**Kick-off: brain-controlled robotic wheelchair**

Neurophysiology laboratories want a powered wheelchair that a monkey steers by thought. A workstation decodes its brain signals and radios forward speed and turn rate to the chair. A handler must be able to take over with a hand remote. We expect to build two a year.

**The animal.** Up to 9 kg, restrained, with a clear view all round.
- Room inside at least 170 x 190 mm; seat height adjustable over 130 mm.
- Neck opening 64 mm, between 850 and 1,100 mm above the floor, where the feeder stands.
- Allow for a 200 N jerk at the neck in any direction.
- Food, urine and disinfectant will be spilt on everything.

**Driving.**
- 0.25 m/s and 40 degrees/s at the same time, indoors, over 20 mm cable covers and 1:12 ramps.
- 24 V supply, to suit the labs' chargers, and 900 W of drive power, so that the drives can later go under a person's seat.
- Four hours of driving per charge. No movement while charging.

**Safety.**
- An emergency stop within 100 mm on the level.
- Without power it must stay put on the ramp, yet one person must be able to free it with at most 100 N and push it away.

**Size.** It passes a 900 mm doorway whichever way its wheels point, and weighs at most 110 kg without the animal, for the lift table.

**It also carries** a 2 kg laptop, 345 x 240 mm, usable from behind, and a laser scanner with a 70 mm head that looks ahead.

**Spares.** Labs keep a rig for ten years. Every wearing part must be a catalogue size or made from our own drawings.

**Cost.** 12,000 dollars each in parts and labour, without the laptop. We are a small maker of laboratory apparatus, with one fitter. Two a year pays for one cheap soft tool, but for no hard tooling.

**Design reasoning**

**What the floor and the animal demand**

I allow 91 kg for the vehicle, so it rolls at 100 kg with the animal. I estimate the centre of mass at 128 mm ahead of the drive axle and 293 mm up. Tyre grip is taken as 0.7.

- Ramp 1:12: 981 N x 0.083 x 0.1525 m / 2 = 6.2 N m at each of two driven wheels.
- 20 mm cable cover under a 305 mm drive wheel: 419 N on the cover's edge x 75.5 mm = 32 N m.
- Full speed and full turn together, on a 524 mm track: 0.25 + 0.70 x 0.262 = 0.43 m/s at the outer wheel, or 163 degrees/s.
- Jerk at the neck, 983 mm up: 200 x 0.983 = 197 N m. Only 981 x 0.128 = 126 N m keeps the front down, so it can tip backward.

**Two driven wheels behind, two casters in front**

| Question | Chosen | Alternative | Why it loses |
|---|---|---|---|
| Wheels | rear drive, front casters | centre drive, casters at both ends | six wheels need suspension to keep the drive wheels loaded on cable covers |
| | | four driven omnidirectional wheels | four drives, where speed and turn rate need two |
| Gearbox | own case round a catalogue worm set | sealed gearmotor | its gears are no catalogue size, so ten years of spares hang on one supplier |
| Holding | spring-applied brake | self-locking worm | with 3 degrees of friction, efficiency falls to tan 3 / tan 6 = 0.5, against about 0.87 at 24.5 degrees of lead |
| Gear case | milled from solid | cast | two mirrored patterns for four cases a year eat into the cost aim |
| Battery | two sealed lead, 12 V 36 Ah | lithium | costs more; the mass limit leaves room for 23 kg of lead, which lies low |

The casters are 200 mm across with 60 mm of trail. Each sweeps 160 mm round a swivel at 240 mm from the centre line, so the worst width is 2 x (240 + 160) = 800 mm.

**From 3,000 rpm to a walking pace**

Each side has a 450 W motor lying along the frame. A five-start worm turns 40 teeth, then 16 teeth turn 42: 8 x 2.625 = 21 to 1. The wheel gets 21 N m rated and 48 N m peak, against the 6.2 and 32 needed. The controller limits it to 186 degrees/s.

The axle runs in a 6204 beside the wheel and a 6002 inboard. The worm runs in a 6002 and a needle bearing. The gearbox's ball bearings are pressed on their shafts and slip into their seats, so no fitting force passes through the balls.

**Parked, yet free to push**

A 2 N m brake on each motor's free end holds 2 x 21 = 42 N m at the wheel. It closes whenever current fails. To push the chair, a 75 mm lever swings a hardened finger that slides the axle gear up to 13.5 mm. Twenty degrees past centre, the return spring holds the lever there, with about 1.9 mm left between gear and pinion.

The lever moves with 100 N only while no more than 15 N m are locked in its wheel. A hard stall against an obstacle, where someone may be pinned, can leave the 42 N m that the brake holds. So each brake has a hand release, whose lever hangs below the cover between drive wheel and caster. The brake's springs press with about 2 / (2 x 0.35 x 0.023) = 124 N, and a leverage of two brings that to 62 N. The wheel then unwinds until only the motor's drag is left in it, about 0.1 x 21 = 2 N m. One side is released and its freewheel lever thrown, then the other.

**Backward, the rollers must come early**

The front goes light at 9.81 x 128 / 293 = 4.3 m/s². Peak drive torque could give 96 / 0.1525 / 100 = 6.3 m/s². Without rollers it would overbalance at about 42 degrees of pitch. Rollers 195 mm behind the axle and 55 mm off the floor would touch at about 17, and leave only 240 N m against the jerk's 197, too little for a chair already swinging. So the two rollers sit 280 mm behind the axle and 45 mm off the floor, and touch at about 9.5 degrees.

A jerk that never lets up has by then put in 200 x 0.164 = 33 J. Lifting the chair takes 981 x 0.019 = 19 J, and 14 J are left in its swing. On the rollers 359 N m stand against 199, a lead that shrinks by 333 N m per radian, so they can take up 160² / (2 x 333) = 38 J. When the chair faces up the ramp, 18 J arrive and they can take up 24. At the ramp's foot they keep 45 - 280 x 0.083 = 22 mm of air, enough for a cable cover.

**A chair that can be seen through and washed**

Clear 9.5 mm polycarbonate walls stand between aluminium angles. The inside is 191 x 214 mm. Five stainless rods form the perch, which moves 148 mm in upright slots under four knobs. The neck plate is split. Its front half slides 80 mm forward, and a padlock shackle through both halves keeps them together. A waist plate closes the box, and a stainless tray slides out behind.

The chair stands on one 34 x 4 mm post. The jerk bends it by 200 x 713 mm = 143 N m, or 56 MPa where it leaves the frame. Across the seat bolt's hole at most 200 x 600 mm = 120 N m act on a modulus of about 1,700 mm³, which makes 71 MPa. S235 yields at 235. How many jerks the hole and the weld at the frame outlast has to be worked out before release. A frame of 10 mm square bars carries the scanner ahead of the animal and the laptop shelf behind it. A bare post and socket at the front take a footrest.

**Pieces, materials, processes**

| Family | Material | Process, and what it asks of the shape |
|---|---|---|
| Rails, tubes, plates, tray | mild steel S235 | sawn tube, laser-cut plate, welded, powder coated; closed tubes are vented |
| Caster forks | S355, 6.35 mm | laser and bend, 10 mm inside radius |
| Cases, lids, worm housings, hubs | aluminium 6061-T6 | milled or turned; each case's ball-bearing seats open toward the lid |
| Axles, seal sleeves, freewheel shafts | 42CrMo4 | turned; axles and sleeves hardened and ground |
| Gears, pinion shafts | 16MnCr5 | hobbed, case hardened, ground |
| Cover | ABS, 3 mm | vacuum formed over the one soft tool; walls lean outward |
| Chair angles and bars | aluminium 6061-T6 | sawn and drilled |
| Chair panels | polycarbonate | routed from one sheet thickness |
| Waste tray | stainless 304 | laser, bend, weld |
| Shelf and scanner bars | S355 | sawn, drilled, tapped |
| Caster rims | acetal | turned |
| Scanner hood | PA12 | printed |

Motors, brakes, worm sets, bearings, seals, tyres, batteries, controller, computer with its radio, hand-remote receiver, scanner, latch and hinge are bought.

**One blow cuts the drives**

Battery plus runs through an 80 A fuse and a red mushroom disconnect to the two-channel controller, in heavy cable. The controller's logic is fed ahead of the disconnect, so it still shorts the motors after a stop. The brake coils are fed from behind it, so the brakes close. The charger's third pin blocks both drives. Motor and brake leads are tied to the motors. The laptop's network lead unplugs at a sealed coupler in the cover. A collar round the seat post, 8 mm above the channel, keeps what runs along the channel out of the base.

**Assembly and service**

1. Weld and coat the frame.
2. Build each gearmotor on the bench, bolt it on, then fit wheels and casters.
3. Fit the electrics and batteries, then lower the cover over the post.
4. Add the seat frame, then the chair, built from its back wall forward.

All three fuses hang under the rear cross tube, where a hand reaches them below the tail, and are changed with the cover on. A battery change needs the seat and the cover off.

**Check against the brief**

The model below still lacks the tyre locks, the second stop button with its contactor, a catalogue motor with two shaft ends, the laptop's washable cover and the scanner board's coating; it is not to be released before they are in.

| Target | Verdict |
|---|---|
| 9 kg animal, 170 x 190 mm inside | met: 191 x 214, and 172 wide between the perch bars |
| Seat adjustment 130 mm | met: 148 |
| Neck 64 mm, 850–1,100 mm up | met: 64, at 983 |
| 200 N jerk | met backward by estimate: 14 J reach rollers that can take up 38, and 18 against 24 on the ramp; other directions to be tested; post at 71 MPa against 235 for a single jerk, its fatigue life still to be worked out |
| Clear view; spills and disinfectant | clear walls on four sides, with metal at the rear corners and two bars across the back, all below the neck; washing to be tested; the open laptop and the scanner's bare board are not sealed, and still need a washable cover and a protective coating |
| 0.25 m/s with 40 degrees/s | met: 186 degrees/s against 163 |
| 1:12 ramp | met: 21 N m rated against 6.2 |
| 20 mm cable covers | torque met, 48 against 32 N m; grip of 0.57 to be tested |
| 24 V, 900 W | met: 2 x 450 W |
| Four hours | to be tested; 864 Wh allows at most 216 W on average, and the brakes take 30 W of it; lead gives its rated 36 Ah only over 20 hours, so the four-hour figure has to come from the battery's data sheet |
| No movement while charging; radio and hand remote | provided for; to be tested |
| Stop in 100 mm | to be tested; at the 0.495 m/s wheel limit, 0.1 s of delay and 3.3 m/s², from a grip of 0.7 on the drive wheels alone, give 50 + 37 = 87 mm |
| Hold on the ramp | met: 42 N m against 6.2 |
| Free with 100 N | met by estimate on the level: by the levers up to 15 N m locked in each wheel, and after a harder stall with 62 N at the brakes' hand releases first; missed on the ramp, for want of tyre locks |
| 900 mm doorway | met: 800 |
| 110 kg | met: 91 |
| Laptop and scanner | met: 345 mm shelf behind, scanner in front |
| Ten-year spares | met for bearings, seals, tyres, gears and the worm, whose ends are ground to our own drawing; not shown for the brakes and rubber couplings, whose sizes have to be matched to a catalogue; missed for the motor: its second shaft end is a special order, and a catalogue motor with two shaft ends has to be found |
| 12,000 dollars | not costed: parts and the fitter's hours have to be priced before release; stock sections, milled cases, bought motors and worm sets, and a single soft tool serve it |

**Weak spots still to mend**

- With the levers thrown, or both hand releases pulled, nothing holds the chair. With only one side freed, 81 x 0.262 = 21 N m swing it down the ramp round the other wheel. Both are for level floors only, until the drive wheels have tyre locks like those of a pushed wheelchair, to be set before a lever is thrown or a release pulled. Where a lock finds a firm hold beside the tyre, within reach below the cover, has to be worked out. Once the locks are let off on the ramp, the chair pulls with 981 x 0.083 = 81 N and must not be let go.
- The stop knob is 460 mm up, so a standing handler has to stoop: a stop within easy reach is missed. A second stop button must go at hand height on the chair's back, opening a contactor between the disconnect and all that it feeds, so that the brakes close and the controller's logic stays alive; its delay counts toward the 100 mm, its coil toward the 216 W. Where the contactor and its heavy cables find room under the cover, and how the button's lead unplugs there, has to be worked out.

design.py (build123d, millimetres) builds the pieces and their assembly, and ends with product, the parts list, where each made piece names the folder of its shop programs. Its other words: bodies: what moves as one, the first standing still; joins: how the copies of a body hold; joints: a tree, each at 0 in the pose drawn; stops: copies that meet at the end of a range; couples: gears, screws, belts and cables; followers: pushed along until they touch; rolls: how it runs on the floor; springs: their two ends; cables: drawn only; order: each copy with the way it comes from, and how far; show: about six seconds of the product at work; along: threaded on before the wire is fixed; bends: pressed aside as the other moves; carries: the load of its use; yearly: how many are made in a year; spec: the ratings, loads, sizes and flows of such a product; drives: what moves each axis; tools: tool points with their payload. Part 1 of 5:

FILE: design.py
"""Brain-controlled robotic wheelchair: a rear-drive power base that carries a primate chair, a laser scanner and a laptop.

The drive axle lies over y = 0, the front is at -y, and the robot's left is at +x.
"""

from functools import cache
from math import acos, atan, atan2, copysign, cos, degrees, hypot, pi, radians, sin, sqrt, tan

from build123d import *


SIDES = (1, -1)  # left, right
UP = (Align.CENTER, Align.CENTER, Align.MIN)
DOWN = (Align.CENTER, Align.CENTER, Align.MAX)

# ---------------------------------------------------------------- standards
PITCH = {2.5: 0.45, 3: 0.5, 4: 0.7, 5: 0.8, 6: 1, 8: 1.25, 12: 1.75}
TAP_DRILL = {2.5: 2.05, 3: 2.5, 4: 3.3, 5: 4.2, 6: 5, 8: 6.8}
CLEAR = {2.5: 2.9, 3: 3.4, 4: 4.5, 5: 5.5, 6: 6.6, 8: 9}
BEARINGS = {608: (8, 22, 7), 6001: (12, 28, 8), 6002: (15, 32, 9), 6201: (12, 32, 10), 6204: (20, 47, 14)}
KEYWAYS, KEY_PLAY = {3: (1.8, 1.4), 5: (3, 2.3), 6: (3.5, 2.8)}, 0.04  # DIN 6885: depth in the shaft and in the hub
CIRCLIPS = {10: (9.6, 1, 3.3, 1.8), 15: (14.3, 1, 3.6, 2.2), 20: (19, 1.2, 4, 2.6)}  # DIN 471: groove, thickness, lug, width
BORE_CLIP = (33.7, 1.2, 4.8, 3.2)  # DIN 472 for a bore of 32, likewise
NEEDLE, NEEDLE_SEAT = (8, 12, 10), 11.97  # HK 0810, and the R6 seat that its cup asks for in aluminium
BUTTON_HEADS = {2.5: (4.7, 1.4, 1.5), 3: (5.7, 1.65, 2), 4: (7.6, 2.2, 2.5), 5: (9.5, 2.75, 3), 6: (10.5, 3.3, 4), 8: (14, 4.4, 5)}  # ISO 7380: across, high, key
CAP_HEADS = {4: (7, 4, 3), 5: (8.5, 5, 4), 6: (10, 6, 5)}  # ISO 4762
SUNK_HEAD = (17.92, 4.96, 5)  # ISO 10642 M8
HEX_HEADS = {8: (13, 5.3), 12: (18, 7.5)}  # ISO 4014 and 4017
RIVET_NUTS, RIVET_HEAD = {4: (6, 9, 8.7, 4.5), 5: (7, 10, 9.8, 5.5)}, 1  # hole, head, depth as set, thread; the head's height
NUTS = {5: (8, 4.7, 6.2), 6: (10, 5.2, 7), 8: (13, 6.8, 9.2), 12: (18, 10.8, 14.4)}  # ISO 7040: flats, hexagon, over the insert
WASHERS = {3: (3.2, 9, 0.8), 4: (4.3, 12, 1), 6: (6.4, 18, 1.6), 8: (8.4, 16, 1.6), 12: (13, 24, 2.5)}  # DIN 9021 to M6, then ISO 7089
TIGHT, GRIP, SLIP = 0.01, 0.02, 0.02  # a k5 journal over its bearing's bore; an N7 seat or a dowel hole under its size; an H7 one over it

# ---------------------------------------------------------------- wheels and casters
TYRE_D, TYRE_W, TRACK = 305, 88, 524
AXLE_Z = TYRE_D / 2
BEAD_D, BEAD_W, BEAD_SQUEEZE, FLANGE_D, FLANGE_T, WELL_D = 128, 66, 4, 142, 4, 120  # 5 inch split rim
HUB_D, HUB_L, HUB_BORE, HUB_WEB, HUB_KEY, HUB_WASHER = 46, 38, 17, 8, (5, 32), (24, 1.5)
BOSS_T, SPOKES, SPOKE_W, WINDOW_R, WINDOW_CORNER, RIM_SCREW_R = 10, 8, 5, 57, 5, 17.5
TREAD_BLOCKS = 44
SWIVEL_X, SWIVEL_Y, TRAIL = 240, -495, 60
CASTER_D, CASTER_W, CASTER_BEAD, CASTER_FLANGE, CASTER_RIM_W = 200, 66, 100, 114, 50
CASTER_DISH, CASTER_WEB, CASTER_SCREW_R, CASTER_SEAT = (32, 90), 5, 30, 21.92
FORK_T, FORK_GAP, FORK_BEND, FORK_CROWN, FORK_TOP, FORK_END_R = 6.35, 76, 10, 48, 212, 15
HEAD_D, HEAD_Z, HEAD_L, HEAD_COLLAR = 42, 217, 80, (48, 10)
STEM_L, STEM_SLEEVE, CROWN_HOLE = 110, (18, 12.2), 12.3
RIM_PILOT = (20, 8)  # the bore in each half for the ring that centres them
ROLLER_AT, ROLLER, ROLLER_PLAY, TIP_ARM_Y = (280, 70), (50, 20), 0.5, (105, 146)  # anti-tip rollers behind the tail

# ---------------------------------------------------------------- frame
TUBE, TUBE_WALL = 30, 3
FRAME_Z, RAIL_X, RAIL_REAR, RAIL_FRONT = 255, 125, 150, -425
FRAME_TOP, FRAME_UNDER, FRAME_IN, FRAME_OUT = FRAME_Z + TUBE / 2, FRAME_Z - TUBE / 2, RAIL_X - TUBE / 2, RAIL_X + TUBE / 2
ARM_ANGLE = degrees(atan2(SWIVEL_X - RAIL_X, RAIL_FRONT - SWIVEL_Y))
ARM_L, ARM_SHORT = hypot(SWIVEL_X - RAIL_X, RAIL_FRONT - SWIVEL_Y), 16
CROSS_Y, FUSE_X, FUSE_PITCH = (-400, -320, 135), 55, 70
FUSE_HOLES = [a * FUSE_X + b * FUSE_PITCH / 2 for a in SIDES for b in SIDES]
BEAM_W, BEAM_HOLE, BEAM_VENT = 60, 34.3, 60
POST_Y, POST_D, POST_WALL, POST_FOOT, POST_PIN_Z = -135, 34, 4, 234, 383
PLATE_T, PLATE_TOP = 6.35, 264
TRAY_T, TRAY_BEND, TRAY_W, TRAY_Z, TRAY_LIP = 3.04, 3, 210, 71, 19
TRAY_FRONT, TRAY_REAR = CROSS_Y[1] + TUBE / 2, CROSS_Y[2] - TUBE / 2
FOOT_Y, FOOT_Z = CROSS_Y[0] - TUBE, 85  # the bare footrest post, and the socket that points forward from it
SOCKET, SOCKET_WALL, SOCKET_L, SOCKET_PIN, SOCKET_Z, GUSSET = 25, 2, 100, 20, 140, 36
SHROUD_POST_D, SHROUD_PILOT, SHROUD_POST_Y = 16, 10, (-360, 15)
STOP_BAR, STOP_PLAY = (180, 10, 10), 2
SWITCH_AT, SWITCH_BRACKET, SWITCH_FOOT = Vector(170, 48, 369), 52, 244  # the top of its bracket, and the bracket's width and lower end

# ---------------------------------------------------------------- gearbox
# A five-start left-hand worm turns 40 teeth, then 16 teeth turn 42: 21 to 1. Worm and wheel are a bought, matched set:
# at the rated 8 N m on the wheel its flanks bear 200 MPa, at the peak of 18 N m 300 (DIN 3996), where 425 is allowed.
# The worm does not lock: a spring-applied brake on each motor parks the chair, and the freewheel levers part the wheels from both.
# The grease in the case and the liquid gasket under lid and spigot are left out
WORM_STARTS, WHEEL_TEETH, WORM_MODULE, LEAD_ANGLE, WORM_CENTRES = 5, 40, 1.25, 24.5, 35
PINION_TEETH, GEAR_TEETH, SPUR_MODULE, SHIFT, BACKLASH = 16, 42, 2, 0.3, 0.12
WORM_LEAD = pi * WORM_STARTS * WORM_MODULE / cos(radians(LEAD_ANGLE))
WHEEL_PD = WHEEL_TEETH * WORM_MODULE / cos(radians(LEAD_ANGLE))
WORM_PD = 2 * WORM_CENTRES - WHEEL_PD
WORM_D, WORM_ROOT, WHEEL_D, TIP_PLAY = 17.5, 11.9, 58.4, 0.35
WORM_FLANK = degrees(atan(tan(radians(20)) / cos(radians(LEAD_ANGLE))))
WORM_GROOVE = 1.05  # width at the root
SPUR_CENTRES, LAY_RISE = SPUR_MODULE * (PINION_TEETH + GEAR_TEETH) / 2, 25
LAY = (-sqrt(SPUR_CENTRES**2 - LAY_RISE**2), LAY_RISE)  # the pinion shaft: ahead of the axle and above it
WORM_DROP = LAY_RISE - WORM_CENTRES
# Stations along the axle, outward from the lid's back.
LID_FLOOR, LID_T, WORM_AT, CASE_FLOOR, CASE_TOP, NOSE_TOP, WHEEL_AT = 12, 26, 58, 69, 84, 107, 110
GEAR_AT, GEAR_W, GEAR_HUB, GEAR_KEY, GEAR_TRAVEL = 23, 11, (37, 22), (6, 28), 13.5
GEAR_NOSE = (30.5, 36)  # the hub runs on inside the spring, so that the gear slides without cocking
SLIDE_D, WHEEL_SEAT_D, HUB_SEAT = 19.96, 14.98, HUB_BORE - 0.02  # shafts under the sliding gear, the worm wheel and the hub
WHEEL_W, WHEEL_HUB, WHEEL_ENDS, WHEEL_KEY = 12, 28, (-14, 8), (5, 18)  # the hub's ends from the middle of the teeth
SPRING_SEAT, AXLE_BEARING_AT, COLLAR_ROOM, NOSE_D = 78, 83, 50, 62
AXLE_SEAL, WORM_SEAL, SEAL_W, SEAL_LEAD = (30, 40), (14, 28), 7, 3.4  # DIN 3760: shaft and seat, width, and the length of the shaft's lead-in
CASE_FRONT, CASE_REAR, CASE_LOW, CASE_HIGH, CASE_CORNER = -100, 62, -61, 70, 12
CASE = [(CASE_REAR, CASE_LOW, CASE_CORNER), (CASE_REAR, CASE_HIGH, CASE_CORNER), (CASE_FRONT, CASE_HIGH, CASE_CORNER), (CASE_FRONT, CASE_LOW, CASE_CORNER)]
ROOM_REAR, ROOM_LOW, ROOM_HIGH = 47, -47, 57
ROOM = [(ROOM_REAR, ROOM_LOW, 20), (ROOM_REAR, ROOM_HIGH, 56), (-84, ROOM_HIGH, 31), (-84, ROOM_LOW, 36)]
RIB_FRONT, RIB_REAR, RIB_TOP, RIB_AT, RIB_ROOT = -36, -25.5, -1, 49, 10  # it carries the worm's far bearing, outboard of the sliding gear
DEEP_ROOM = [*ROOM, (RIB_FRONT, ROOM_LOW, RIB_ROOT), (RIB_FRONT, RIB_TOP, 2), (RIB_REAR, RIB_TOP, 2), (RIB_REAR, ROOM_LOW, RIB_ROOT)]
DRIVE_BOLTS = [(x - copysign(r, x), y - copysign(r, y)) for x, y, r in CASE]
LID_SCREWS, LID_DOWELS = [(-20, -54), (54.5, 14), (-20, 63.5), (-92, 36)], [(22, -54), (-66, 63.5)]
END_PLAY = 0.2  # under the lid's bearings; all ball bearings are pressed on their shafts and slip in their seats
LID_COUNTERBORE, DOWEL, BOLT_TAP, LID_TAP, HOUSING_TAP, TIE_TAP, HUB_TAP, POST_TAP, CAM_TAP, STOP_DEPTH = (9.5, 6), (5, 16), 20, 12, 10.5, 11.5, 12, 14, 7, 8
# Stations along the worm, forward from the end of its housing.
WORM_Y, WORM_END, WORM_RUN_OUT, WORM_BEARING, WORM_SEAL_AT, WORM_TANG = -80, -42, -13, 5, 18.5, (30, 39)
NEEDLE_AT = WORM_Y - RIB_FRONT - NEEDLE[2]
SPIGOT_D, SPIGOT_L, HOUSING_L, HOUSING_SCREW, HOUSING_GRIP = 42, WORM_Y - CASE_FRONT, 60, 19, 11
MOTOR_D, MOTOR_L, MOTOR_BELL, MOTOR_SPIGOT, TIE_R, TANG = 92, 140, 36, (66, 3), 39, (12, 6)
COUPLING, ARMATURE, ARMATURE_AT, MOTOR_BORE, MOTOR_FLANGE = (30, 26.5), (62, 64), 24, 85, 8
BRAKE_D, BRAKE_L, BRAKE_FLANGE, BRAKE_DISC, BRAKE_GAP = 76, 37, 5, (57, 5.5), 0.15  # the parking brake, as sold
BRAKE_HUB, BRAKE_BORE, BRAKE_KEY, BRAKE_SEAT_D = (18, 14), 10, (3, 10), 9.98
BRAKE_SCREW_R, BRAKE_HOLE, BRAKE_SLEEVE, BRAKE_WIRE, BRAKE_WIRE_AT = 33, 4.3, 7, 1.5, 21
BRAKE_BOSS, BRAKE_RECESS, BRAKE_TAP, BRAKE_TURN = 6.5, (BRAKE_D + 0.2, 2), 10, 30  # its seat clears the motor bolts' heads; its leads lean inboard
BRAKE_AT = MOTOR_L + BRAKE_BOSS
BRAKE_LEVER = (8, 48)  # its hand release, opposite the leads: it hangs down and outboard, clear of the caster's sweep
SPRING_D, SPRING_WIRE, SPRING_COILS, SPRING_FREE = 36, 2.4, 4, 46
SPRING_L = SPRING_SEAT - GEAR_AT - GEAR_HUB[1]
CAM_AT, CAM_DROP, CAM_D, CAM_JOURNAL, FINGER, FINGER_Y = 17.5, -21, 10, 8, (4, 24), 24
CAM_MOUTH, CAM_LEAD_ANGLE = 8.8, 14  # the lead-in for the shaft's O-ring, which enters from the gear room
FINGER_REACH = GEAR_AT + GEAR_TRAVEL - CAM_AT
LEVER_T, LEVER_L, LEVER_W, LEVER_HUB, LEVER_FLATS, LEVER_SWING, STOP_R, STOP_PIN = 3.04, 75, 12, 17, 6, 110, 11, (4, 12)

# ---------------------------------------------------------------- shroud
SHROUD_WALL, BLEND, LIP_R, HEM_CORNER = 3, 6, 3, 12
DECK_Z, DECK_EDGE, SKIRT_Z = 376, 13, 192  # top, its edge radius, and the lowest hem
# Left half of the deck from nose to tail: x, y, corner radius, and the lean of the wall that follows.
DECK = [(154, -447, 22, 3), (197, -552, 18, 3), (298, -552, 24, 3), (305, -405, 150, 3), (238, -272, 120, 3), (238, 120, 150, 24)]
NOSE_LEAN = 7
FENDER_R, FENDER_X, FENDER_EDGE, RIDGE_R, RIDGE_X, RIDGE_EDGE, ARCH_R = 203, 303, 22, 216, 272, 10, 172
WING_Z, SKIRT_Y = 301, (-368, -240)  # the wings' hem sweeps down to the skirt between these two
NOSE_R, NOSE_Z, TAIL_R, TAIL_Z = 170, 211, 720, 205  # the hem hangs in an arc at each end
CHANNEL, CHANNEL_DEPTH = [(66, -520, 20), (104, -330, 150), (104, 50, 50)], 14
HEM = [(0, -475, 900), (151, -461, 14), (192, -559.5, 24), (305.5, -559.5, 30), (313, -404, 156), (250, -274, 116), (250, -218, 11), (307, -206, 26), (307, 150, 50), (262, 193, 70), (0, 217, 2400)]
UPSTAND, UPSTAND_D = 8, 76  # a collar round the post keeps what runs along the channel out of the base
SHROUD_HOLES = {"post": (0, POST_Y, 56, CHANNEL_DEPTH - UPSTAND), "switch": (SWITCH_AT.X, SWITCH_AT.Y, 36, 0), "lead": (45, 22, 25.5, CHANNEL_DEPTH)}  # x, y, diameter, depth under the deck
GASKET, COUPLER, COUPLER_FLANGE, COUPLER_ENDS = (50, 6), 25, (32, 4), (-22, 16)
PILOT_HOLE = SHROUD_PILOT + 2
AMBER, RED, REFLECTOR_D = (-221, 251), (196, 264), 40

# ---------------------------------------------------------------- seat and bar frame
SEAT_Z, SEAT_T, SEAT_W, SEAT_FRONT, SEAT_REAR = 455, 3.04, 320, -268, 5
SEAT_UNDER = SEAT_Z - SEAT_T
REAR_TUBE, FRONT_TUBE = (20, 20, 344), (20, 30, 314)  # along y, high, long
REAR_TUBE_Y, FRONT_TUBE_Y = SEAT_REAR - REAR_TUBE[0] / 2, SEAT_FRONT + FRONT_TUBE[0] / 2
BRACKET_W, BRACKET_L, BRACKET_H, BRACKET_BEND, BRACKET_HOLE = 150, 190, 54, 4, 40.3
SLEEVE_D, SLEEVE_BORE, SLEEVE_L = 40, POST_D + 0.2, 84
BAR = 10
CROSS_BAR_Z = SEAT_UNDER - REAR_TUBE[1] - RIVET_HEAD - BAR  # undersides of the three layers of bars
MIDDLE_BAR_Z, LOW_BAR_Z = CROSS_BAR_Z - BAR, CROSS_BAR_Z - 2 * BAR
BAR_X, BAR_FRONT, SIDE_BAR_REAR, CROSS_BAR_X, SHELF_RAIL_ENDS, LAP_SCREWS = 277, -412, 19, 140, (-130, 120), (-30, -115)
NOSE_BAR_X, NOSE_BAR_FRONT, NOSE_BAR_SCREWS = 60, -484, (-382, -476)
SHELF_Y, SHELF_Z, TIE_BAR_Y, TIE_BAR_X, ARM_ENDS = 87, 579, 215, 235, (15, 280)
LAPTOP, LAPTOP_X, LAPTOP_Y, LAPTOP_LEAN = (345, 240, 18), -35, 38, 3
SHELF_ARM_X = [LAPTOP_X + s * (LAPTOP[0] / 2 - BAR / 2) for s in SIDES]
LID, TIE_Y, TIE_W, TIE_T = (7, 222), 16, 4.8, 1.3

# ---------------------------------------------------------------- scanner
SCAN_Y, SCAN_PLATE, SCAN_PLATE_Y = -445, (164, 114, 4.76), -429
SCAN_Z = CROSS_BAR_Z + SCAN_PLATE[2]
SCAN_D, SCAN_DECK, SCAN_H, SCAN_MOTOR_Y = 70, 24, 53, 45
SCAN_LEGS = [(s * x, y) for s in SIDES for x, y in ((24, -19), (19, 46))]
HOOD_Y, HOOD_W, HOOD_WALL, HOOD_KNEE, HOOD_TOP, HOOD_REACH, HOOD_CHEEK = -376, 154, 3, 53, 98, 100, 34
HOOD_SCREWS = [(s * 70, y) for s in SIDES for y in (-12, -26)]
SCAN_BOARD, SCAN_BOARD_AT, SCAN_BOARD_HOLES = (38, 58), (-58, -443), [(-14.5, -24.5), (14.5, 24.5)]
LAMPS, SCAN_PLUGS = [(-13, -4), (-13, -15), (5, -23)], {"laptop": (-7, 23), "scanner": (14, 4)}
BOARD_T, BOARD_CORNER, STANDOFF = 1.6, 3, 6

# ---------------------------------------------------------------- electrics
BATTERY, BATTERY_Y, TERMINAL = (197, 132, 162), (-234, -34.5), (78, 42, 14)  # BCI U1 case; the tray takes one 2 larger each way
PAD, HANDLE, HANDLE_Y = (160, 120, 3), (120, 38, 8), -22  # the pad lifts the battery clear of the tray's bends
TRAY_FLOOR = TRAY_Z + TRAY_T
BATTERY_Z = TRAY_FLOOR + PAD[2]
STRAP_W, STRAP_T, STRAP_SLOT, STRAP_X = 25, 1.5, (32, 5), 88
FUSE, BLADE_FUSES, FUSE_EAR = (48, 24, 24), (44, 24, 18), 5  # under the rear cross tube, where a hand reaches them below the tail
SWITCH, SWITCH_NECK, SWITCH_STUDS, SWITCH_HOLE = (40, 50), (22, 10), 10, 22.5
MUSHROOM, MUSHROOM_Z, PLUNGER_D, PLUNGER_COLLAR, PLUNGER_TRAVEL = (50, 22), 69, 10, (16, -22, -17), 8
CONTROLLER_POLES = {"right a": -45, "right b": -27, "plus": -9, "minus": 9, "left b": 27, "left a": 45}
CONTROLLER, CONTROLLER_Z, CONTROLLER_X, CONTROLLER_HOLES = (140, 140, 28), 150, 22, 124
CHARGE_AT, CHARGE_D, CHARGE_SCREWS = (-73, 150), 24, [(-9.5, 12), (9.5, -12)]  # XLR, D size
PANEL, PANEL_Y, PANEL_SCREW_Y = (274, 80, 4.76), 77, 28  # behind the batteries, which lift straight out
NUT_TOP = FRAME_TOP + RIVET_HEAD
PANEL_TOP = NUT_TOP + PANEL[2]
PI, PI_AT, PI_HOLES = (85, 56), (62, PANEL_Y), [(x, y) for x in (-39, 19) for y in (-24.5, 24.5)]
POWER_BOARD, POWER_BOARD_AT = (90, 70), (-42, PANEL_Y)
POWER_BOARD_HOLES = [(x * (POWER_BOARD[0] / 2 - 4.5), y * (POWER_BOARD[1] / 2 - 4.5)) for x in SIDES for y in SIDES]
POWER_PLUGS = {"supply": (28, 27), "controller": (-20, 29), "computer": (39, -10), "receiver": (-39, 10)}
RECEIVER, RECEIVER_AT = (22, 36, 13), (-104, 94)
RAIL_TIES, MOTOR_TIE, BAR_TIES, POST_TIES, SMALL_TIE = (-210, -180), 60, (-210, -320), (480, 510), (2.5, 1)

# ---------------------------------------------------------------- primate chair
SHEET, CHAIR_X, CHAIR_BACK, CHAIR_FRONT = 9.5, 105, -17, -240
CHAIR_IN = CHAIR_X - SHEET
BOX_TOP, WALL_TOP, WALL_STRIP, WALL_SWEEP = 797, 1030, -78, 36
ANGLE_T, FOOT_ANGLE, FOOT_L, DOCK_X, DOCK_PITCH = 3.18, (38.1, 63.5), 215, 128, 152
FOOT_MID = CHAIR_FRONT + FOOT_L / 2
FOOT_SCREWS = [(-80, 43), (-40, 24), (0, 43), (40, 24), (80, 43)]
BAND_SCREWS, EDGE_TAP = (17, 50), 12.5
UPRIGHT, UPRIGHT_Z, UPRIGHT_SCREW_Y = 50.8, (538, 978), -56
UPRIGHT_SCREWS, UPRIGHT_SPARES = (560, 654, 720, 805, 880, 955), (578, 684, 843)
SPLINT, SPLINT_AT, SPLINT_SCREWS = (44.45, 4.76), (-42, 710), UPRIGHT_SCREWS[2:]  # the flat bar that doubles the left upright, its middle and its lower end
BACK_SCREW_X, BACK_SCREWS, BACK_BARS, BACK_BAR = 80, (560, 700), (850, 960), (31.75, 4.76)
PERCH_AT, PERCH_TILT, PERCH_KNOBS, PERCH_ENDS, PERCH_BAR = (-85, 617), 9, (0, 104), (-12, 150), 19.05
PERCH_RODS, ROD_D, ROD_HOLE = (20, 44, 68, 122, 140), 8, 7.97
PERCH_SLOT_Y = [PERCH_AT[0] - u * cos(radians(PERCH_TILT)) for u in PERCH_KNOBS]
PERCH_SLOT_Z, SLOT_W = (548, 712), 7
WAIST_Z, WAIST_SLOT, WAIST_HOLES, WAIST_HOLE, WALL_SPARE = (783, 762), (-72, -117), (-178, -190.5, -203, -215.5), 5.1, (-143, 773)
WAIST_ENDS, WAIST_D, WAIST_Y, WAIST_GROOVE = (-74, -200), 130, -105, 3
TAB_AT, TAB_L, TAB_W, TAB_T, TAB_TILT = (-147, 732), 26, 12, 0.91, 10
DOOR_GAP, DOOR_Z, DOOR_SWING = 0.5, 521, 245
DOOR_FACE = CHAIR_FRONT - DOOR_GAP - SHEET
HINGE_Z, HINGE_L, HINGE_T, KNUCKLE, WALL_LEAF, DOOR_LEAF = 646, 190, 1.5, 6, (33, 22), (25, 14)  # a leaf: width, and its holes from the pin
HINGE_AT = (CHAIR_X + KNUCKLE / 2, DOOR_FACE - KNUCKLE / 2)
HINGE_SCREWS = [HINGE_Z + (k - 1.5) * 53 for k in range(4)]
LATCH_Z, LATCH_HOLES, LATCH_REACH, LATCH_PIVOT, BAIL_PIVOT = 731, (-9, -21), 20.5, 7, (-6, 5)
LATCH_TAIL, TAIL_PLATE, STAPLE_AT, STAPLE_T = (-17, -38), (28, 4), (-30.5, 9.2), 2.4  # the tail's ends, its width and underside
CATCH_HOLES, CATCH_BACK, CORNER, CATCH_TAP, CORNER_T, CORNER_SCREW = (-5.5, 5.5), 8, (25, 15, 26), 8.5, 1.5, 16
BUFFER, BUFFER_HOLE = (5.3, 8), (5, 6.4)
CATCH_Y = DOOR_FACE + SHEET / 2 + CATCH_BACK
LATCH_Y = CATCH_Y + LATCH_REACH
NECK_AT, NECK_TILT, NECK_ENDS, NECK_SPLIT, NECK_D = (-45, 1012), 18, (-18, 228), 95, 64
NECK_RAIL, NECK_CHEEK, NECK_LOCK, NECK_SCREW, NECK_THUMB, NECK_FRONT = 24, (62, 32), (20, -17), 70, 120, 205
NECK_GROOVE, NECK_PLAY, NECK_SLOT, NECK_OPENS = 4, 0.2, 4.6, 80
LOCK_X, LOCK_BODY, LOCK_DROP, SHACKLE, SHACKLE_D, SHACKLE_SUNK, SHACKLE_IN = -74, (38, 20, 44), 85, 26, 6, 2.3, 16
KNOB_D, KNOB_H, KNOB_HUB, KNOB_STUD, PIN_GRIP, PIN_EYE, PIN_RING = 32, 21, (12, 10), 20, {"waist": 7, "latch": 3}, 7.3, 22
WASTE, WASTE_T, WASTE_BEND = (188, 218, 45), 0.91, 1
DROP_Z, DROP_ENDS, DROP_W, DROP_T, DROP_SHOULDER, DROP_SWING = 552, (-18, 63), 18, 3.42, (7, 4), 67  # the catch that hangs behind the tray


# ================================================================ sketches that many pieces share
def both_halves(half):
    """An outline that is symmetric about x = 0, from its left half."""
    return [*half, *[(-x, *rest) for x, *rest in reversed(half) if x]]


def rounded_outline(corners):
    """The face inside corners (x, y, radius)."""
    area = sum(a[0] * b[1] - a[1] * b[0] for a, b in zip(corners, [*corners[1:], corners[0]]))
    with BuildSketch() as outline:
        Polygon(*[c[:2] for c in (corners if area > 0 else corners[::-1])], align=None)
        for x, y, *radius in corners:
            if any(radius):
                fillet(outline.vertices().sort_by_distance((x, y, 0))[0], radius[0])
    return outline.sketch


def chamfered(profile):
    """Points (radius, z) of a turned profile whose corners are (diameter, z) or (diameter, z, chamfer)."""
    corners, points = [Vector(c[0] / 2, c[1]) for c in profile], []
    for k, (corner, given) in enumerate(zip(corners, profile)):
        neighbours = corners[k - 1], corners[(k + 1) % len(corners)]
        points += [corner + (n - corner).normalized() * given[2] for n in neighbours] if len(given) > 2 else [corner]
    return [(round(p.X, 4), round(p.Y, 4)) for p in points]


def turned_section(profile):
    return Plane.XZ * rounded_outline(chamfered(profile))


def box_section(w, h, wall=TUBE_WALL):
    with BuildSketch() as section:
        RectangleRounded(w, h, wall)
        Rectangle(w - 2 * wall, h - 2 * wall, mode=Mode.SUBTRACT)
    return section.sketch


def channel_section(width, height, t, radius):
    """A U of sheet that stands on y = 0."""
    return rounded_outline([(width / 2, 0, radius + t), (width / 2, height), (width / 2 - t, height), (width / 2 - t, t, radius), (t - width / 2, t, radius), (t - width / 2, height), (-width / 2, height), (-width / 2, 0, radius + t)])


def angle_section(w, h, t):
    """An L with its outer corner at the origin."""
    return rounded_outline([(0, 0), (w, 0), (w, t), (t, t), (t, h), (0, h)])


def gear_section(module, teeth, shift=0, helix=0, outside=None):
    """Involute teeth of 20 degrees, one of them on +x."""
    pitch_r = module * teeth / cos(radians(helix)) / 2
    pressure = atan(tan(radians(20)) / cos(radians(helix)))
    base, tip, root = pitch_r * cos(pressure), outside / 2 if outside else pitch_r + module * (1 + shift), pitch_r - module * (1.25 - shift)
    half = (pi / 2 + 2 * shift * tan(radians(20))) / teeth - BACKLASH / pitch_r / 2 + tan(pressure) - pressure
    start = max(base, root)
    flank = [(r, half - tan(acos(base / r)) + acos(base / r)) for r in (start + (tip - start) * f for f in (0, 0.12, 0.35, 0.65, 1))]
    with BuildSketch() as section:
        with BuildLine():
            for k in range(teeth):
                def point(r, a):
                    return r * cos(a + 2 * pi * k / teeth), r * sin(a + 2 * pi * k / teeth)
                foot = flank[0][1]
                Spline(*[point(r, -a) for r, a in flank])
                RadiusArc(point(tip, -flank[-1][1]), point(tip, flank[-1][1]), -tip)
                Spline(*[point(r, a) for r, a in flank])
                RadiusArc(point(root, foot), point(root, 2 * pi / teeth - foot), -root)
                if start > root:
                    Line(point(root, foot), point(start, foot))
                    Line(point(root, -foot), point(start, -foot))
        make_face()
    return section.sketch


def tapped(d, depth):
    """Blind tapped holes at the current locations, drilled three pitches deeper."""
    Cylinder(d / 2, depth, align=DOWN, mode=Mode.SUBTRACT)
    Cylinder(TAP_DRILL[d] / 2, depth + 3 * PITCH[d], align=DOWN, mode=Mode.SUBTRACT)


def seat(d, depth, lead=0.5):
    """Blind bores with a lead-in at the current locations."""
    Cylinder(d / 2, depth, align=DOWN, mode=Mode.SUBTRACT)
    Cone(d / 2 - 1, d / 2 + lead, 1 + lead, align=DOWN, mode=Mode.SUBTRACT)


def shaft_keyway(d, key, middle):
    """A closed keyway on the +x side of a shaft along z."""
    extrude(Plane.YZ.offset(d / 2 - KEYWAYS[key[0]][0]) * Pos(0, middle) * slot_section(key[1], key[0], 90), d, mode=Mode.SUBTRACT)


def hub_keyway(bore, key):
    Box(bore / 2 + KEYWAYS[key[0]][1], key[0] + KEY_PLAY, 400, align=(Align.MIN, Align.CENTER, Align.CENTER), mode=Mode.SUBTRACT)


def slot_section(length, width, angle=0):
    with BuildSketch() as section:
        SlotOverall(length, width, rotation=angle)
    return section.sketch


def facing(at, way, x=None):
    """The place whose z points along way."""
    return Plane(at, x_dir=x, z_dir=way).location


def ring(radius, count, start=0):
    return [(radius * cos(radians(start + 360 * k / count)), radius * sin(radians(start + 360 * k / count))) for k in range(count)]


def sloped(origin, tilt, u, v=0):
    """The (y, z) that lies u forward along a slope which falls by tilt, and v above it."""
    a = radians(tilt)
    return origin[0] - u * cos(a) - v * sin(a), origin[1] - u * sin(a) + v * cos(a)


# ================================================================ frame
RAIL_HOLES = [RAIL_REAR - PANEL_Y + s * PANEL_SCREW_Y for s in SIDES]


def make_frame_rail():
    length = RAIL_REAR - RAIL_FRONT
    with BuildPart() as rail:
        extrude(box_section(TUBE, TUBE), length + TUBE)
        split(bisect_by=Plane.XY.offset(length).rotated((0, -ARM_ANGLE / 2, 0)), keep=Keep.BOTTOM)
        with Locations(*[facing((0, 0, z), (0, 1, 0)) for z in RAIL_HOLES]):
            Hole(RIVET_NUTS[5][0] / 2)
    return rail.part


def make_caster_arm():
    with BuildPart() as arm:
        extrude(Pos(0, 0, -TUBE) * box_section(TUBE, TUBE), ARM_L + TUBE - ARM_SHORT)
        split(bisect_by=Plane.XY.rotated((0, ARM_ANGLE / 2, 0)), keep=Keep.TOP)
        with Locations(facing((0, 0, ARM_L), (0, 1, 0))):
            Hole(HEAD_D / 2)  # coped to the head tube
    return arm.part


HEAD_OUTSIDE = [(HEAD_D, 0, 0.5), (HEAD_D, HEAD_L - HEAD_COLLAR[1]), (HEAD_COLLAR[0], HEAD_L - HEAD_COLLAR[1], 0.5), (HEAD_COLLAR[0], HEAD_L, 1)]
HEAD_INSIDE = [(32 - GRIP, HEAD_L, 0.5), (32 - GRIP, HEAD_L - 10), (25, HEAD_L - 10), (25, 10), (32 - GRIP, 10), (32 - GRIP, 0, 0.5)]  # two 6201 bearings


def make_head_tube():
    with BuildPart() as tube:
        revolve(turned_section(HEAD_OUTSIDE + HEAD_INSIDE), Axis.Z)
    return tube.part


def make_cross_tube():
    with BuildPart() as tube:
        extrude(box_section(TUBE, TUBE), FRAME_IN, both=True)
        with Locations(*[facing((0, TUBE / 2, z), (0, 1, 0)) for z in FUSE_HOLES]):
            Hole(RIVET_NUTS[5][0] / 2, TUBE / 2)  # for the fuses; they vent the tube too
    return tube.part


def make_seat_beam():
    with BuildPart() as beam:
        extrude(box_section(BEAM_W, TUBE), FRAME_IN, both=True)
        with Locations(facing((0, 0, 0), (0, 1, 0))):
            Hole(BEAM_HOLE / 2)  # the post is welded to both walls
        with Locations(facing((0, 0, BEAM_VENT), (0, 1, 0))):
            Hole(5 / 2)
    return beam.part


def make_seat_post():
    with BuildPart() as post:
        Cylinder(POST_D / 2, SEAT_UNDER - POST_FOOT, align=UP)
        Hole(POST_D / 2 - POST_WALL)
        with Locations(facing((0, 0, POST_PIN_Z - POST_FOOT), (0, 1, 0))):
            Hole(8.2 / 2)
    return post.part


def drive_plate_outline():
    return rounded_outline([(x, PLATE_TOP - AXLE_Z if y > 0 else y, r) for x, y, r in CASE])


def make_drive_plate():
    with BuildPart() as plate:
        extrude(drive_plate_outline(), PLATE_T)
        with Locations(*[(x, y, PLATE_T) for x, y in DRIVE_BOLTS]):
            CounterSinkHole(CLEAR[8] / 2, SUNK_HEAD[0] / 2, counter_sink_angle=90)  # flush, beside the battery
    return plate.part


def make_tip_arm():
    (front, rear), (y, z) = TIP_ARM_Y, ROLLER_AT
    with BuildPart() as arm:
        extrude(rounded_outline([(front, PLATE_TOP, 5), (rear, PLATE_TOP, 5), (rear, FRAME_UNDER, 40), (y + 32, z - 14, 12), (y - 6, z - 14, 12), (front, FRAME_UNDER - 30, 40)]), PLATE_T)
        with Locations(ROLLER_AT):
            Hole(8.2 / 2)
    return arm.part


TRAY_MID, TRAY_L, TRAY_H = (TRAY_FRONT + TRAY_REAR) / 2, TRAY_REAR - TRAY_FRONT, PLATE_TOP - TRAY_Z
CONTROLLER_SCREWS = [(CONTROLLER_X + a * CONTROLLER_HOLES / 2, CONTROLLER_Z + b * CONTROLLER_HOLES / 2) for a in SIDES for b in SIDES]
CHARGE_TAPS = [(CHARGE_AT[0] + x, CHARGE_AT[1] + z) for x, z in CHARGE_SCREWS]
STRAP_SLOTS = [(s * STRAP_X, y - TRAY_MID) for s in SIDES for y in BATTERY_Y]


def make_battery_tray():
    corner = TRAY_T + TRAY_BEND
    with BuildPart() as tray:
        extrude(Plane.YZ * channel_section(TRAY_L, TRAY_H, TRAY_T, TRAY_BEND), TRAY_W / 2 - corner, both=True)
        extrude(Plane.XZ * channel_section(TRAY_W, TRAY_LIP, TRAY_T, TRAY_BEND), TRAY_L / 2 - corner, both=True)
        for d, spots in ((CLEAR[4], CONTROLLER_SCREWS), (CHARGE_D, [CHARGE_AT]), (3, CHARGE_TAPS)):
            with Locations(*[facing((x, TRAY_L / 2, z - TRAY_Z), (0, 1, 0)) for x, z in spots]):
                Hole(d / 2, 2 * TRAY_T)
        with BuildSketch(), Locations(*STRAP_SLOTS):
            SlotOverall(*STRAP_SLOT, rotation=90)
        extrude(amount=TRAY_T, mode=Mode.SUBTRACT)
    return tray.part


def make_battery_stop():
    with BuildPart() as stop:
        Box(*STOP_BAR, align=UP)
    return stop.part


SWITCH_REACH, SWITCH_LEG = SWITCH_AT.X - FRAME_OUT, SWITCH_AT.Z - SWITCH_FOOT


def make_switch_bracket():
    """Drawn on its top, leg up, about the disconnect that it carries."""
    leg, inside = -SWITCH_REACH, TRAY_T - SWITCH_REACH
    section = rounded_outline([(0, 0), (0, TRAY_T), (inside, TRAY_T, TRAY_BEND), (inside, SWITCH_LEG), (leg, SWITCH_LEG), (leg, 0, TRAY_BEND + TRAY_T)])
    with BuildPart() as bracket:
        extrude(Plane.XZ * section, SWITCH_BRACKET / 2, both=True)
        with BuildSketch():
            Circle(SWITCH_BRACKET / 2)
            split(bisect_by=Plane.YZ)
        extrude(amount=TRAY_T)
        Hole(SWITCH_HOLE / 2)
    return bracket.part


def make_footrest_post():
    with BuildPart() as post:
        extrude(box_section(TUBE, TUBE), FRAME_TOP - FOOT_Z)
    return post.part


def make_footrest_socket():
    with BuildPart() as socket:
        extrude(box_section(SOCKET, SOCKET, SOCKET_WALL), SOCKET_L)
        with Locations(facing((0, 0, SOCKET_L - SOCKET_PIN), (1, 0, 0))):
            Hole(8.2 / 2)
    return socket.part


def make_footrest_gusset():
    with BuildPart() as gusset:
        extrude(rounded_outline([(5, 0), (GUSSET, 0), (GUSSET, 5), (5, GUSSET), (0, GUSSET), (0, 5)]), PLATE_T)
    return gusset.part


SHROUD_POST_L = DECK_Z - FRAME_TOP
SHROUD_POST = [(0, 0), (SHROUD_POST_D, 0, 0.5), (SHROUD_POST_D, SHROUD_POST_L - SHROUD_WALL, 0.3), (SHROUD_PILOT, SHROUD_POST_L - SHROUD_WALL), (SHROUD_PILOT, SHROUD_POST_L, 0.3), (0, SHROUD_POST_L)]


def make_shroud_post():
    """Its pilot goes through the shroud, so that the screw bears on steel."""
    with BuildPart() as post:
        revolve(turned_section(SHROUD_POST), Axis.Z)
        with Locations((0, 0, SHROUD_POST_L)):
            tapped(6, POST_TAP)
    return post.part


# ================================================================ gearbox
HOUSING_TAPS = [(WORM_DROP + a * HOUSING_SCREW, WORM_AT + b * HOUSING_SCREW) for a in SIDES for b in SIDES]


@cache
def make_left_gear_case():
    with BuildPart() as case:
        extrude(Pos(0, 0, LID_T) * rounded_outline(CASE), CASE_TOP - LID_T)
        with Locations((0, 0, CASE_TOP)):
            Cylinder(NOSE_D / 2, NOSE_TOP - CASE_TOP, align=UP)
        extrude(rounded_outline(ROOM), RIB_AT, mode=Mode.SUBTRACT)
        extrude(Pos(0, 0, RIB_AT) * rounded_outline(DEEP_ROOM), CASE_FLOOR - RIB_AT, mode=Mode.SUBTRACT)
        with Locations(Location((0, 0, CASE_FLOOR), (180, 0, 0))):
            Cylinder(COLLAR_ROOM / 2, AXLE_BEARING_AT - CASE_FLOOR, align=DOWN, mode=Mode.SUBTRACT)
        with Locations(Location((0, 0, AXLE_BEARING_AT), (180, 0, 0))):
            seat(47 + SLIP, 14)  # 6204
        with Locations((0, 0, NOSE_TOP)):
            seat(AXLE_SEAL[1], NOSE_TOP - AXLE_BEARING_AT)
        with Locations(Location((*LAY, CASE_FLOOR), (180, 0, 0))):
            seat(28 + SLIP, 8)  # 6001
            Cylinder(22 / 2, 9, align=DOWN, mode=Mode.SUBTRACT)
        for spots, d, depth in ((DRIVE_BOLTS, 8, BOLT_TAP), (LID_SCREWS, 5, LID_TAP)):
            with Locations(*[Location((x, y, LID_T), (180, 0, 0)) for x, y in spots]):
                tapped(d, depth)
        with Locations(*[Location((x, y, LID_T), (180, 0, 0)) for x, y in LID_DOWELS]):
            dowel_hole(DOWEL[0] - GRIP, DOWEL[1] / 2)
        with Locations(facing((CASE_FRONT, WORM_DROP, WORM_AT), (-1, 0, 0))):
            seat(SPIGOT_D, SPIGOT_L + 4)
        with Locations(facing((RIB_FRONT, WORM_DROP, WORM_AT), (-1, 0, 0))):
            seat(NEEDLE_SEAT, RIB_REAR - RIB_FRONT + 1, 0.3)
        with Locations(*[facing((CASE_FRONT, y, z), (-1, 0, 0)) for y, z in HOUSING_TAPS]):
            tapped(5, HOUSING_TAP)
    return case.part


def dowel_hole(d, depth):
    """Reamed one deeper than the pin goes, and drilled one deeper again."""
    seat(d, depth + 1, 0.3)
    Cylinder(d / 2 - 0.1, depth + 2, align=DOWN, mode=Mode.SUBTRACT)


def make_right_gear_case():
    with BuildPart() as case:
        add(mirror(make_left_gear_case(), Plane.YZ, mode=Mode.PRIVATE))
    return case.part


@cache
def make_left_gear_lid():
    with BuildPart() as lid:
        extrude(rounded_outline(CASE), LID_T)
        extrude(Pos(0, 0, LID_FLOOR) * rounded_outline(ROOM), LID_T, mode=Mode.SUBTRACT)
        for spot, number in (((0, 0), 6002), (LAY, 6001)):
            with Locations((*spot, LID_FLOOR)):
                seat(BEARINGS[number][1] + SLIP, BEARINGS[number][2] + END_PLAY)
                Cylinder(BEARINGS[number][1] / 2 - 3, BEARINGS[number][2] + 1, align=DOWN, mode=Mode.SUBTRACT)
        with Locations(*DRIVE_BOLTS):
            Hole(CLEAR[8] / 2)
        with Locations(*[Location((x, y, 0), (180, 0, 0)) for x, y in LID_SCREWS]):
            CounterBoreHole(CLEAR[5] / 2, LID_COUNTERBORE[0] / 2, LID_COUNTERBORE[1])
        with Locations(*[(x, y, LID_T) for x, y in LID_DOWELS]):
            dowel_hole(DOWEL[0] + SLIP, DOWEL[1] / 2)
        with Locations(facing((CASE_REAR, CAM_DROP, CAM_AT), (1, 0, 0))):
            seat(CAM_JOURNAL, CASE_REAR - ROOM_REAR + 3, 0.3)
        with Locations(facing((ROOM_REAR, CAM_DROP, CAM_AT), (-1, 0, 0))):
            Cone(CAM_MOUTH / 2 - 1, CAM_MOUTH / 2, 1 / tan(radians(CAM_LEAD_ANGLE)), align=DOWN, mode=Mode.SUBTRACT)
        with Locations(facing((CASE_REAR, CAM_DROP, CAM_AT - STOP_R), (1, 0, 0))):
            dowel_hole(STOP_PIN[0] - GRIP, STOP_DEPTH)
    return lid.part


def make_right_gear_lid():
    with BuildPart() as lid:
        add(mirror(make_left_gear_lid(), Plane.YZ, mode=Mode.PRIVATE))
    return lid.part


def circlip_groove(d, size, start):
    """Corners of a DIN 471 groove that begins at start."""
    groove, thick = CIRCLIPS[size][:2]
    return [(d, start), (groove, start), (groove, start + thick + 0.1), (d, start + thick + 0.1)]


SLEEVE_AT, SLEEVE_END, SLEEVE_SEAT = AXLE_BEARING_AT + BEARINGS[6204][2], WHEEL_AT - HUB_WASHER[1], 19.98
AXLE_SHOULDER = SLEEVE_END - 0.5
AXLE_THREAD = (WHEEL_AT + HUB_L + BOSS_T - 3, WHEEL_AT + HUB_L + BOSS_T + 19)
AXLE_GROOVE = circlip_groove(SLIDE_D, 20, GEAR_AT - 1.3)
AXLE_INBOARD = [(0, 3), (15 + TIGHT, 3, 0.5), (15 + TIGHT, LID_FLOOR), (SLIDE_D, LID_FLOOR, 0.5), *AXLE_GROOVE, (SLIDE_D, SPRING_SEAT - 4), (GEAR_NOSE[0], SPRING_SEAT - 4, 0.8), (GEAR_NOSE[0], SPRING_SEAT), (GEAR_HUB[0], SPRING_SEAT, 0.3)]
AXLE_OUTBOARD = [(GEAR_HUB[0], SPRING_SEAT + 3, 0.3), (26, SPRING_SEAT + 3), (26, AXLE_BEARING_AT, 0.3), (20 + TIGHT, AXLE_BEARING_AT), (20 + TIGHT, SLEEVE_AT - 0.5), (SLEEVE_SEAT, SLEEVE_AT - 0.5), (SLEEVE_SEAT, AXLE_SHOULDER, 0.3), (HUB_SEAT, AXLE_SHOULDER), (HUB_SEAT, AXLE_THREAD[0], 0.5), (12, AXLE_THREAD[0]), (12, AXLE_THREAD[1], 1.2), (0, AXLE_THREAD[1])]
GEAR_KEY_AT, HUB_KEY_AT = GEAR_AT + 1.5 + GEAR_KEY[1] / 2, WHEEL_AT + HUB_L / 2


def make_axle():
    with BuildPart() as axle:
        revolve(turned_section(AXLE_INBOARD + AXLE_OUTBOARD), Axis.Z)
        shaft_keyway(20, GEAR_KEY, GEAR_KEY_AT)
        shaft_keyway(HUB_BORE, HUB_KEY, HUB_KEY_AT)
    return axle.part


SEAL_SLEEVE = [(20, 0, 0.3), (AXLE_SEAL[0] - 2.5, 0), (AXLE_SEAL[0], SEAL_LEAD), (AXLE_SEAL[0], SLEEVE_END - SLEEVE_AT, 0.3), (20, SLEEVE_END - SLEEVE_AT, 0.3)]


def make_seal_sleeve():
    """It enters the seal from the air side, cone first; its nose is the 6204's abutment, and the wheel nut clamps both against the axle's collar."""
    with BuildPart() as sleeve:
        revolve(turned_section(SEAL_SLEEVE), Axis.Z)
    return sleeve.part


GEAR_D, PINION_D = SPUR_MODULE * (GEAR_TEETH + 2 - 2 * SHIFT), SPUR_MODULE * (PINION_TEETH + 2 + 2 * SHIFT)

GEAR_OUTSIDE = [(GEAR_D, 0, 0.5), (GEAR_D, GEAR_W, 0.5), (GEAR_HUB[0], GEAR_W), (*GEAR_HUB, 0.3), (GEAR_NOSE[0], GEAR_HUB[1]), (*GEAR_NOSE, 0.8)]
GEAR_INSIDE = [(20, GEAR_NOSE[1], 0.5), (20, 0, 0.3)]


def tooth_gaps(d, teeth, start, length):
    """Cuts the gaps between the teeth of a section out of a blank of diameter d."""
    with BuildSketch(mode=Mode.PRIVATE) as gaps:
        Circle(d / 2 + 1)
        add(teeth, mode=Mode.SUBTRACT)
    extrude(Pos(0, 0, start) * gaps.sketch, length, mode=Mode.SUBTRACT)


def make_axle_gear():
    with BuildPart() as gear:
        revolve(turned_section(GEAR_OUTSIDE + GEAR_INSIDE), Axis.Z)
        tooth_gaps(GEAR_D, gear_section(SPUR_MODULE, GEAR_TEETH, -SHIFT), 0, GEAR_W)
        hub_keyway(20, GEAR_KEY)
    return gear.part


PINION_AT = (GEAR_AT - 2, GEAR_AT + GEAR_W)
WHEEL_SEAT, WHEEL_KEY_AT = [WORM_AT + end for end in WHEEL_ENDS], WORM_AT + sum(WHEEL_ENDS) / 2
PINION_GROOVE = circlip_groove(WHEEL_SEAT_D, 15, WHEEL_SEAT[1])
PINION_INBOARD = [(0, LID_FLOOR - 8), (12 + TIGHT, LID_FLOOR - 8, 0.5), (12 + TIGHT, LID_FLOOR), (16, LID_FLOOR, 0.3), (16, PINION_AT[0]), (PINION_D, PINION_AT[0], 0.5)]
PINION_OUTBOARD = [(PINION_D, PINION_AT[1], 0.5), (20, PINION_AT[1]), (20, WHEEL_SEAT[0], 0.3), (WHEEL_SEAT_D, WHEEL_SEAT[0]), *PINION_GROOVE, (WHEEL_SEAT_D, CASE_FLOOR, 0.3), (12 + TIGHT, CASE_FLOOR), (12 + TIGHT, CASE_FLOOR + 8, 0.5), (0, CASE_FLOOR + 8)]


def make_pinion_shaft():
    with BuildPart() as shaft:
        revolve(turned_section(PINION_INBOARD + PINION_OUTBOARD), Axis.Z)
        tooth_gaps(PINION_D, gear_section(SPUR_MODULE, PINION_TEETH, SHIFT), PINION_AT[0], PINION_AT[1] - PINION_AT[0])
        shaft_keyway(15, WHEEL_KEY, WHEEL_KEY_AT)
    return shaft.part


def throat(radius, reach):
    """Half the section of the wheel, out to reach, less what lies within radius of the worm's axis."""
    with BuildSketch(Plane.XZ, mode=Mode.PRIVATE) as section:
        Rectangle(reach, WHEEL_W, align=(Align.MIN, Align.CENTER))
        with Locations((WORM_CENTRES, 0)):
            Circle(radius, mode=Mode.SUBTRACT)
    return section.sketch


def make_worm_wheel():
    """As sold: throated, and hobbed to its worm."""
    # Its flanks are drawn as helical ones
    twist = -degrees((WHEEL_W + 2) * tan(radians(LEAD_ANGLE)) / (WHEEL_PD / 2))
    teeth = Location((0, 0, -WHEEL_W / 2 - 1), (0, 0, -twist / 2)) * gear_section(WORM_MODULE, WHEEL_TEETH, helix=LEAD_ANGLE, outside=WHEEL_D + 0.2)
    with BuildPart() as wheel:
        add(Solid.extrude_linear_with_rotation(teeth.face(), (0, 0, 0), (0, 0, WHEEL_W + 2), twist))
        revolve(throat(WORM_ROOT / 2 + TIP_PLAY, WHEEL_D / 2), Axis.Z, mode=Mode.INTERSECT)
        revolve(throat(WORM_D / 2 + TIP_PLAY / 2, WHEEL_D / 2), Axis.Z)
        revolve(turned_section([(0, WHEEL_ENDS[0]), (WHEEL_HUB, WHEEL_ENDS[0], 0.5), (WHEEL_HUB, WHEEL_ENDS[1], 0.5), (0, WHEEL_ENDS[1])]), Axis.Z)
        Hole(15 / 2)
        hub_keyway(15, WHEEL_KEY)
    return wheel.part


WORM_MID = WORM_Y - LAY[0]  # under the wheel's centre
WORM_CLIP_AT, BORE_CLIP_AT = WORM_BEARING + BEARINGS[6002][2], WORM_BEARING - BORE_CLIP[1]
WORM_FAR_END = [(0, NEEDLE_AT - 0.5), (NEEDLE[0] - 0.02, NEEDLE_AT - 0.5, 0.8), (NEEDLE[0] - 0.02, WORM_END), (0, WORM_END)]
WORM_THREAD = [(0, WORM_END), (WORM_D, WORM_END, 1), (WORM_D, WORM_RUN_OUT), (0, WORM_RUN_OUT)]
WORM_JOURNAL = [(0, WORM_RUN_OUT), (11.6, WORM_RUN_OUT), (11.6, 0), (19, 0), (19, WORM_BEARING, 0.3), (15 + TIGHT, WORM_BEARING), *circlip_groove(15 + TIGHT, 15, WORM_CLIP_AT), (15 + TIGHT, WORM_CLIP_AT + 3, 0.3)]
WORM_DRIVEN_END = [(WORM_SEAL[0], WORM_CLIP_AT + 3), (WORM_SEAL[0], WORM_TANG[0] - SEAL_LEAD), (TANG[0], WORM_TANG[0]), (TANG[0], WORM_TANG[1], 0.5), (0, WORM_TANG[1])]


def flats(across, start, length):
    """Two flats, square to y, on a shaft along z."""
    with Locations(*[(0, s * (across / 2 + 5), start) for s in SIDES]):
        Box(40, 10, length, align=UP, mode=Mode.SUBTRACT)


def make_worm():
    """A catalogue thread, hardened and ground; journals, seal land and tang are ground to our own drawing."""
    depth = WORM_D / 2 + 0.3 - WORM_ROOT / 2
    half = WORM_GROOVE / 2 + depth * tan(radians(WORM_FLANK))
    groove = Plane.XZ * rounded_outline([(WORM_ROOT / 2, -WORM_GROOVE / 2), (WORM_ROOT / 2 + depth, -half), (WORM_ROOT / 2 + depth, half), (WORM_ROOT / 2, WORM_GROOVE / 2)])
    with BuildPart() as turn:
        sweep(groove, Edge.make_helix(WORM_LEAD, WORM_LEAD, WORM_PD / 2, lefthand=True), is_frenet=True)
    with BuildPart() as worm:
        revolve(turned_section(WORM_THREAD), Axis.Z)
        for start in range(WORM_STARTS):
            for lead in (-1, 0):
                add(Location((0, 0, WORM_MID + lead * WORM_LEAD), (0, 0, 360 * start / WORM_STARTS)) * turn.part, mode=Mode.SUBTRACT)
        revolve(turned_section(WORM_FAR_END), Axis.Z)
        revolve(turned_section(WORM_JOURNAL + WORM_DRIVEN_END), Axis.Z)
        flats(TANG[1], WORM_TANG[0], WORM_TANG[1] - WORM_TANG[0])
    return worm.part


HOUSING_OUTSIDE = [(SPIGOT_D - 0.03, 0, 0.8), (SPIGOT_D - 0.03, SPIGOT_L), (68, SPIGOT_L, 0.5), (68, SPIGOT_L + 10), (MOTOR_D, SPIGOT_L + 20), (MOTOR_D, HOUSING_L, 0.5)]
HOUSING_MOTOR_SIDE = [(MOTOR_SPIGOT[0], HOUSING_L, 0.5), (MOTOR_SPIGOT[0], HOUSING_L - MOTOR_SPIGOT[1] - 0.2), (34, HOUSING_L - MOTOR_SPIGOT[1] - 0.2, 0.5), (34, WORM_SEAL_AT + SEAL_W + 1), (WORM_SEAL[1], WORM_SEAL_AT + SEAL_W + 1, 0.8), (WORM_SEAL[1], WORM_SEAL_AT), (26, WORM_SEAL_AT)]
HOUSING_GROOVE = [(32 + SLIP, WORM_BEARING), (BORE_CLIP[0], WORM_BEARING), (BORE_CLIP[0], BORE_CLIP_AT - 0.1), (32 + SLIP, BORE_CLIP_AT - 0.1)]
HOUSING_GEAR_SIDE = [(26, WORM_CLIP_AT), (32 + SLIP, WORM_CLIP_AT), *HOUSING_GROOVE, (32 + SLIP, 0, 0.8)]
HOUSING_SCREWS = [(a * HOUSING_SCREW, b * HOUSING_SCREW) for a in SIDES for b in SIDES]


def make_worm_housing():
    with BuildPart() as housing:
        revolve(turned_section(HOUSING_OUTSIDE + HOUSING_MOTOR_SIDE + HOUSING_GEAR_SIDE), Axis.Z)
        with Locations(*[(x, y, HOUSING_L) for x, y in HOUSING_SCREWS]):
            CounterBoreHole(CLEAR[5] / 2, LID_COUNTERBORE[0] / 2, HOUSING_L - SPIGOT_L - HOUSING_GRIP)
        with Locations(*[(x, y, HOUSING_L) for x, y in ring(TIE_R, 2)]):
            tapped(6, TIE_TAP)
    return housing.part


def make_freewheel_spring():
    with BuildPart() as spring:
        Cylinder(SPRING_D / 2, SPRING_L, align=UP)
        Hole(SPRING_D / 2 - SPRING_WIRE)
    return spring.part


LEVER_Y = CASE_REAR + 0.3
CAM_RING_AT, CAM_END = 54, LEVER_Y + LEVER_T - 0.2
CAM_GROOVE = [(CAM_JOURNAL - 0.04, CAM_RING_AT - 1), (5.5, CAM_RING_AT - 1), (5.5, CAM_RING_AT + 1), (CAM_JOURNAL - 0.04, CAM_RING_AT + 1)]
CAM_SHAFT = [(0, FINGER_Y - 6), (CAM_D, FINGER_Y - 6, 0.5), (CAM_D, ROOM_REAR, 0.3), (CAM_JOURNAL - 0.04, ROOM_REAR), *CAM_GROOVE, (CAM_JOURNAL - 0.04, CAM_END, 0.3), (0, CAM_END)]


def make_freewheel_shaft():
    with BuildPart() as shaft:
        revolve(turned_section(CAM_SHAFT), Axis.Z)
        flats(LEVER_FLATS, LEVER_Y, LEVER_T)
        with Locations(facing((0, 0, FINGER_Y), (1, 0, 0))):
            Hole((FINGER[0] - GRIP) / 2)
        with Locations((0, 0, CAM_END)):
            tapped(3, CAM_TAP)
    return shaft.part


def make_freewheel_lever():
    """The slot's ends meet the stop pin: in drive, and twenty degrees past centre in freewheel, where the spring holds it."""
    with BuildPart() as lever:
        with BuildSketch() as outline:
            Circle(LEVER_HUB)
            with Locations((LEVER_L / 2, 0)):
                SlotCenterToCenter(LEVER_L, LEVER_W)
            fillet([v for v in outline.vertices() if 0 < v.X < LEVER_HUB], 5)
            SlotArc(Edge.make_circle(STOP_R, start_angle=90.5, end_angle=90 + LEVER_SWING - 0.5), STOP_PIN[0] + 0.2, mode=Mode.SUBTRACT)
        extrude(amount=LEVER_T)
        with BuildSketch():
            Circle(CAM_JOURNAL / 2 + 0.1)
            Rectangle(20, LEVER_FLATS + 0.15, mode=Mode.INTERSECT)
        extrude(amount=LEVER_T, mode=Mode.SUBTRACT)
    return lever.part


# ================================================================ drive wheel
BEAD_AT = [TRACK / 2 - FRAME_IN - WHEEL_AT - s * BEAD_W / 2 for s in SIDES]  # from the hub's inner face
RIM_TOP, RIM_SPIGOT = BEAD_AT[1] + FLANGE_T, BEAD_AT[1] - 7
HUB_BACK = [(HUB_BORE, 0, 0.3), (HUB_D, 0, 0.5), (HUB_D, BEAD_AT[0] - FLANGE_T), (FLANGE_D, BEAD_AT[0] - FLANGE_T, 1)]
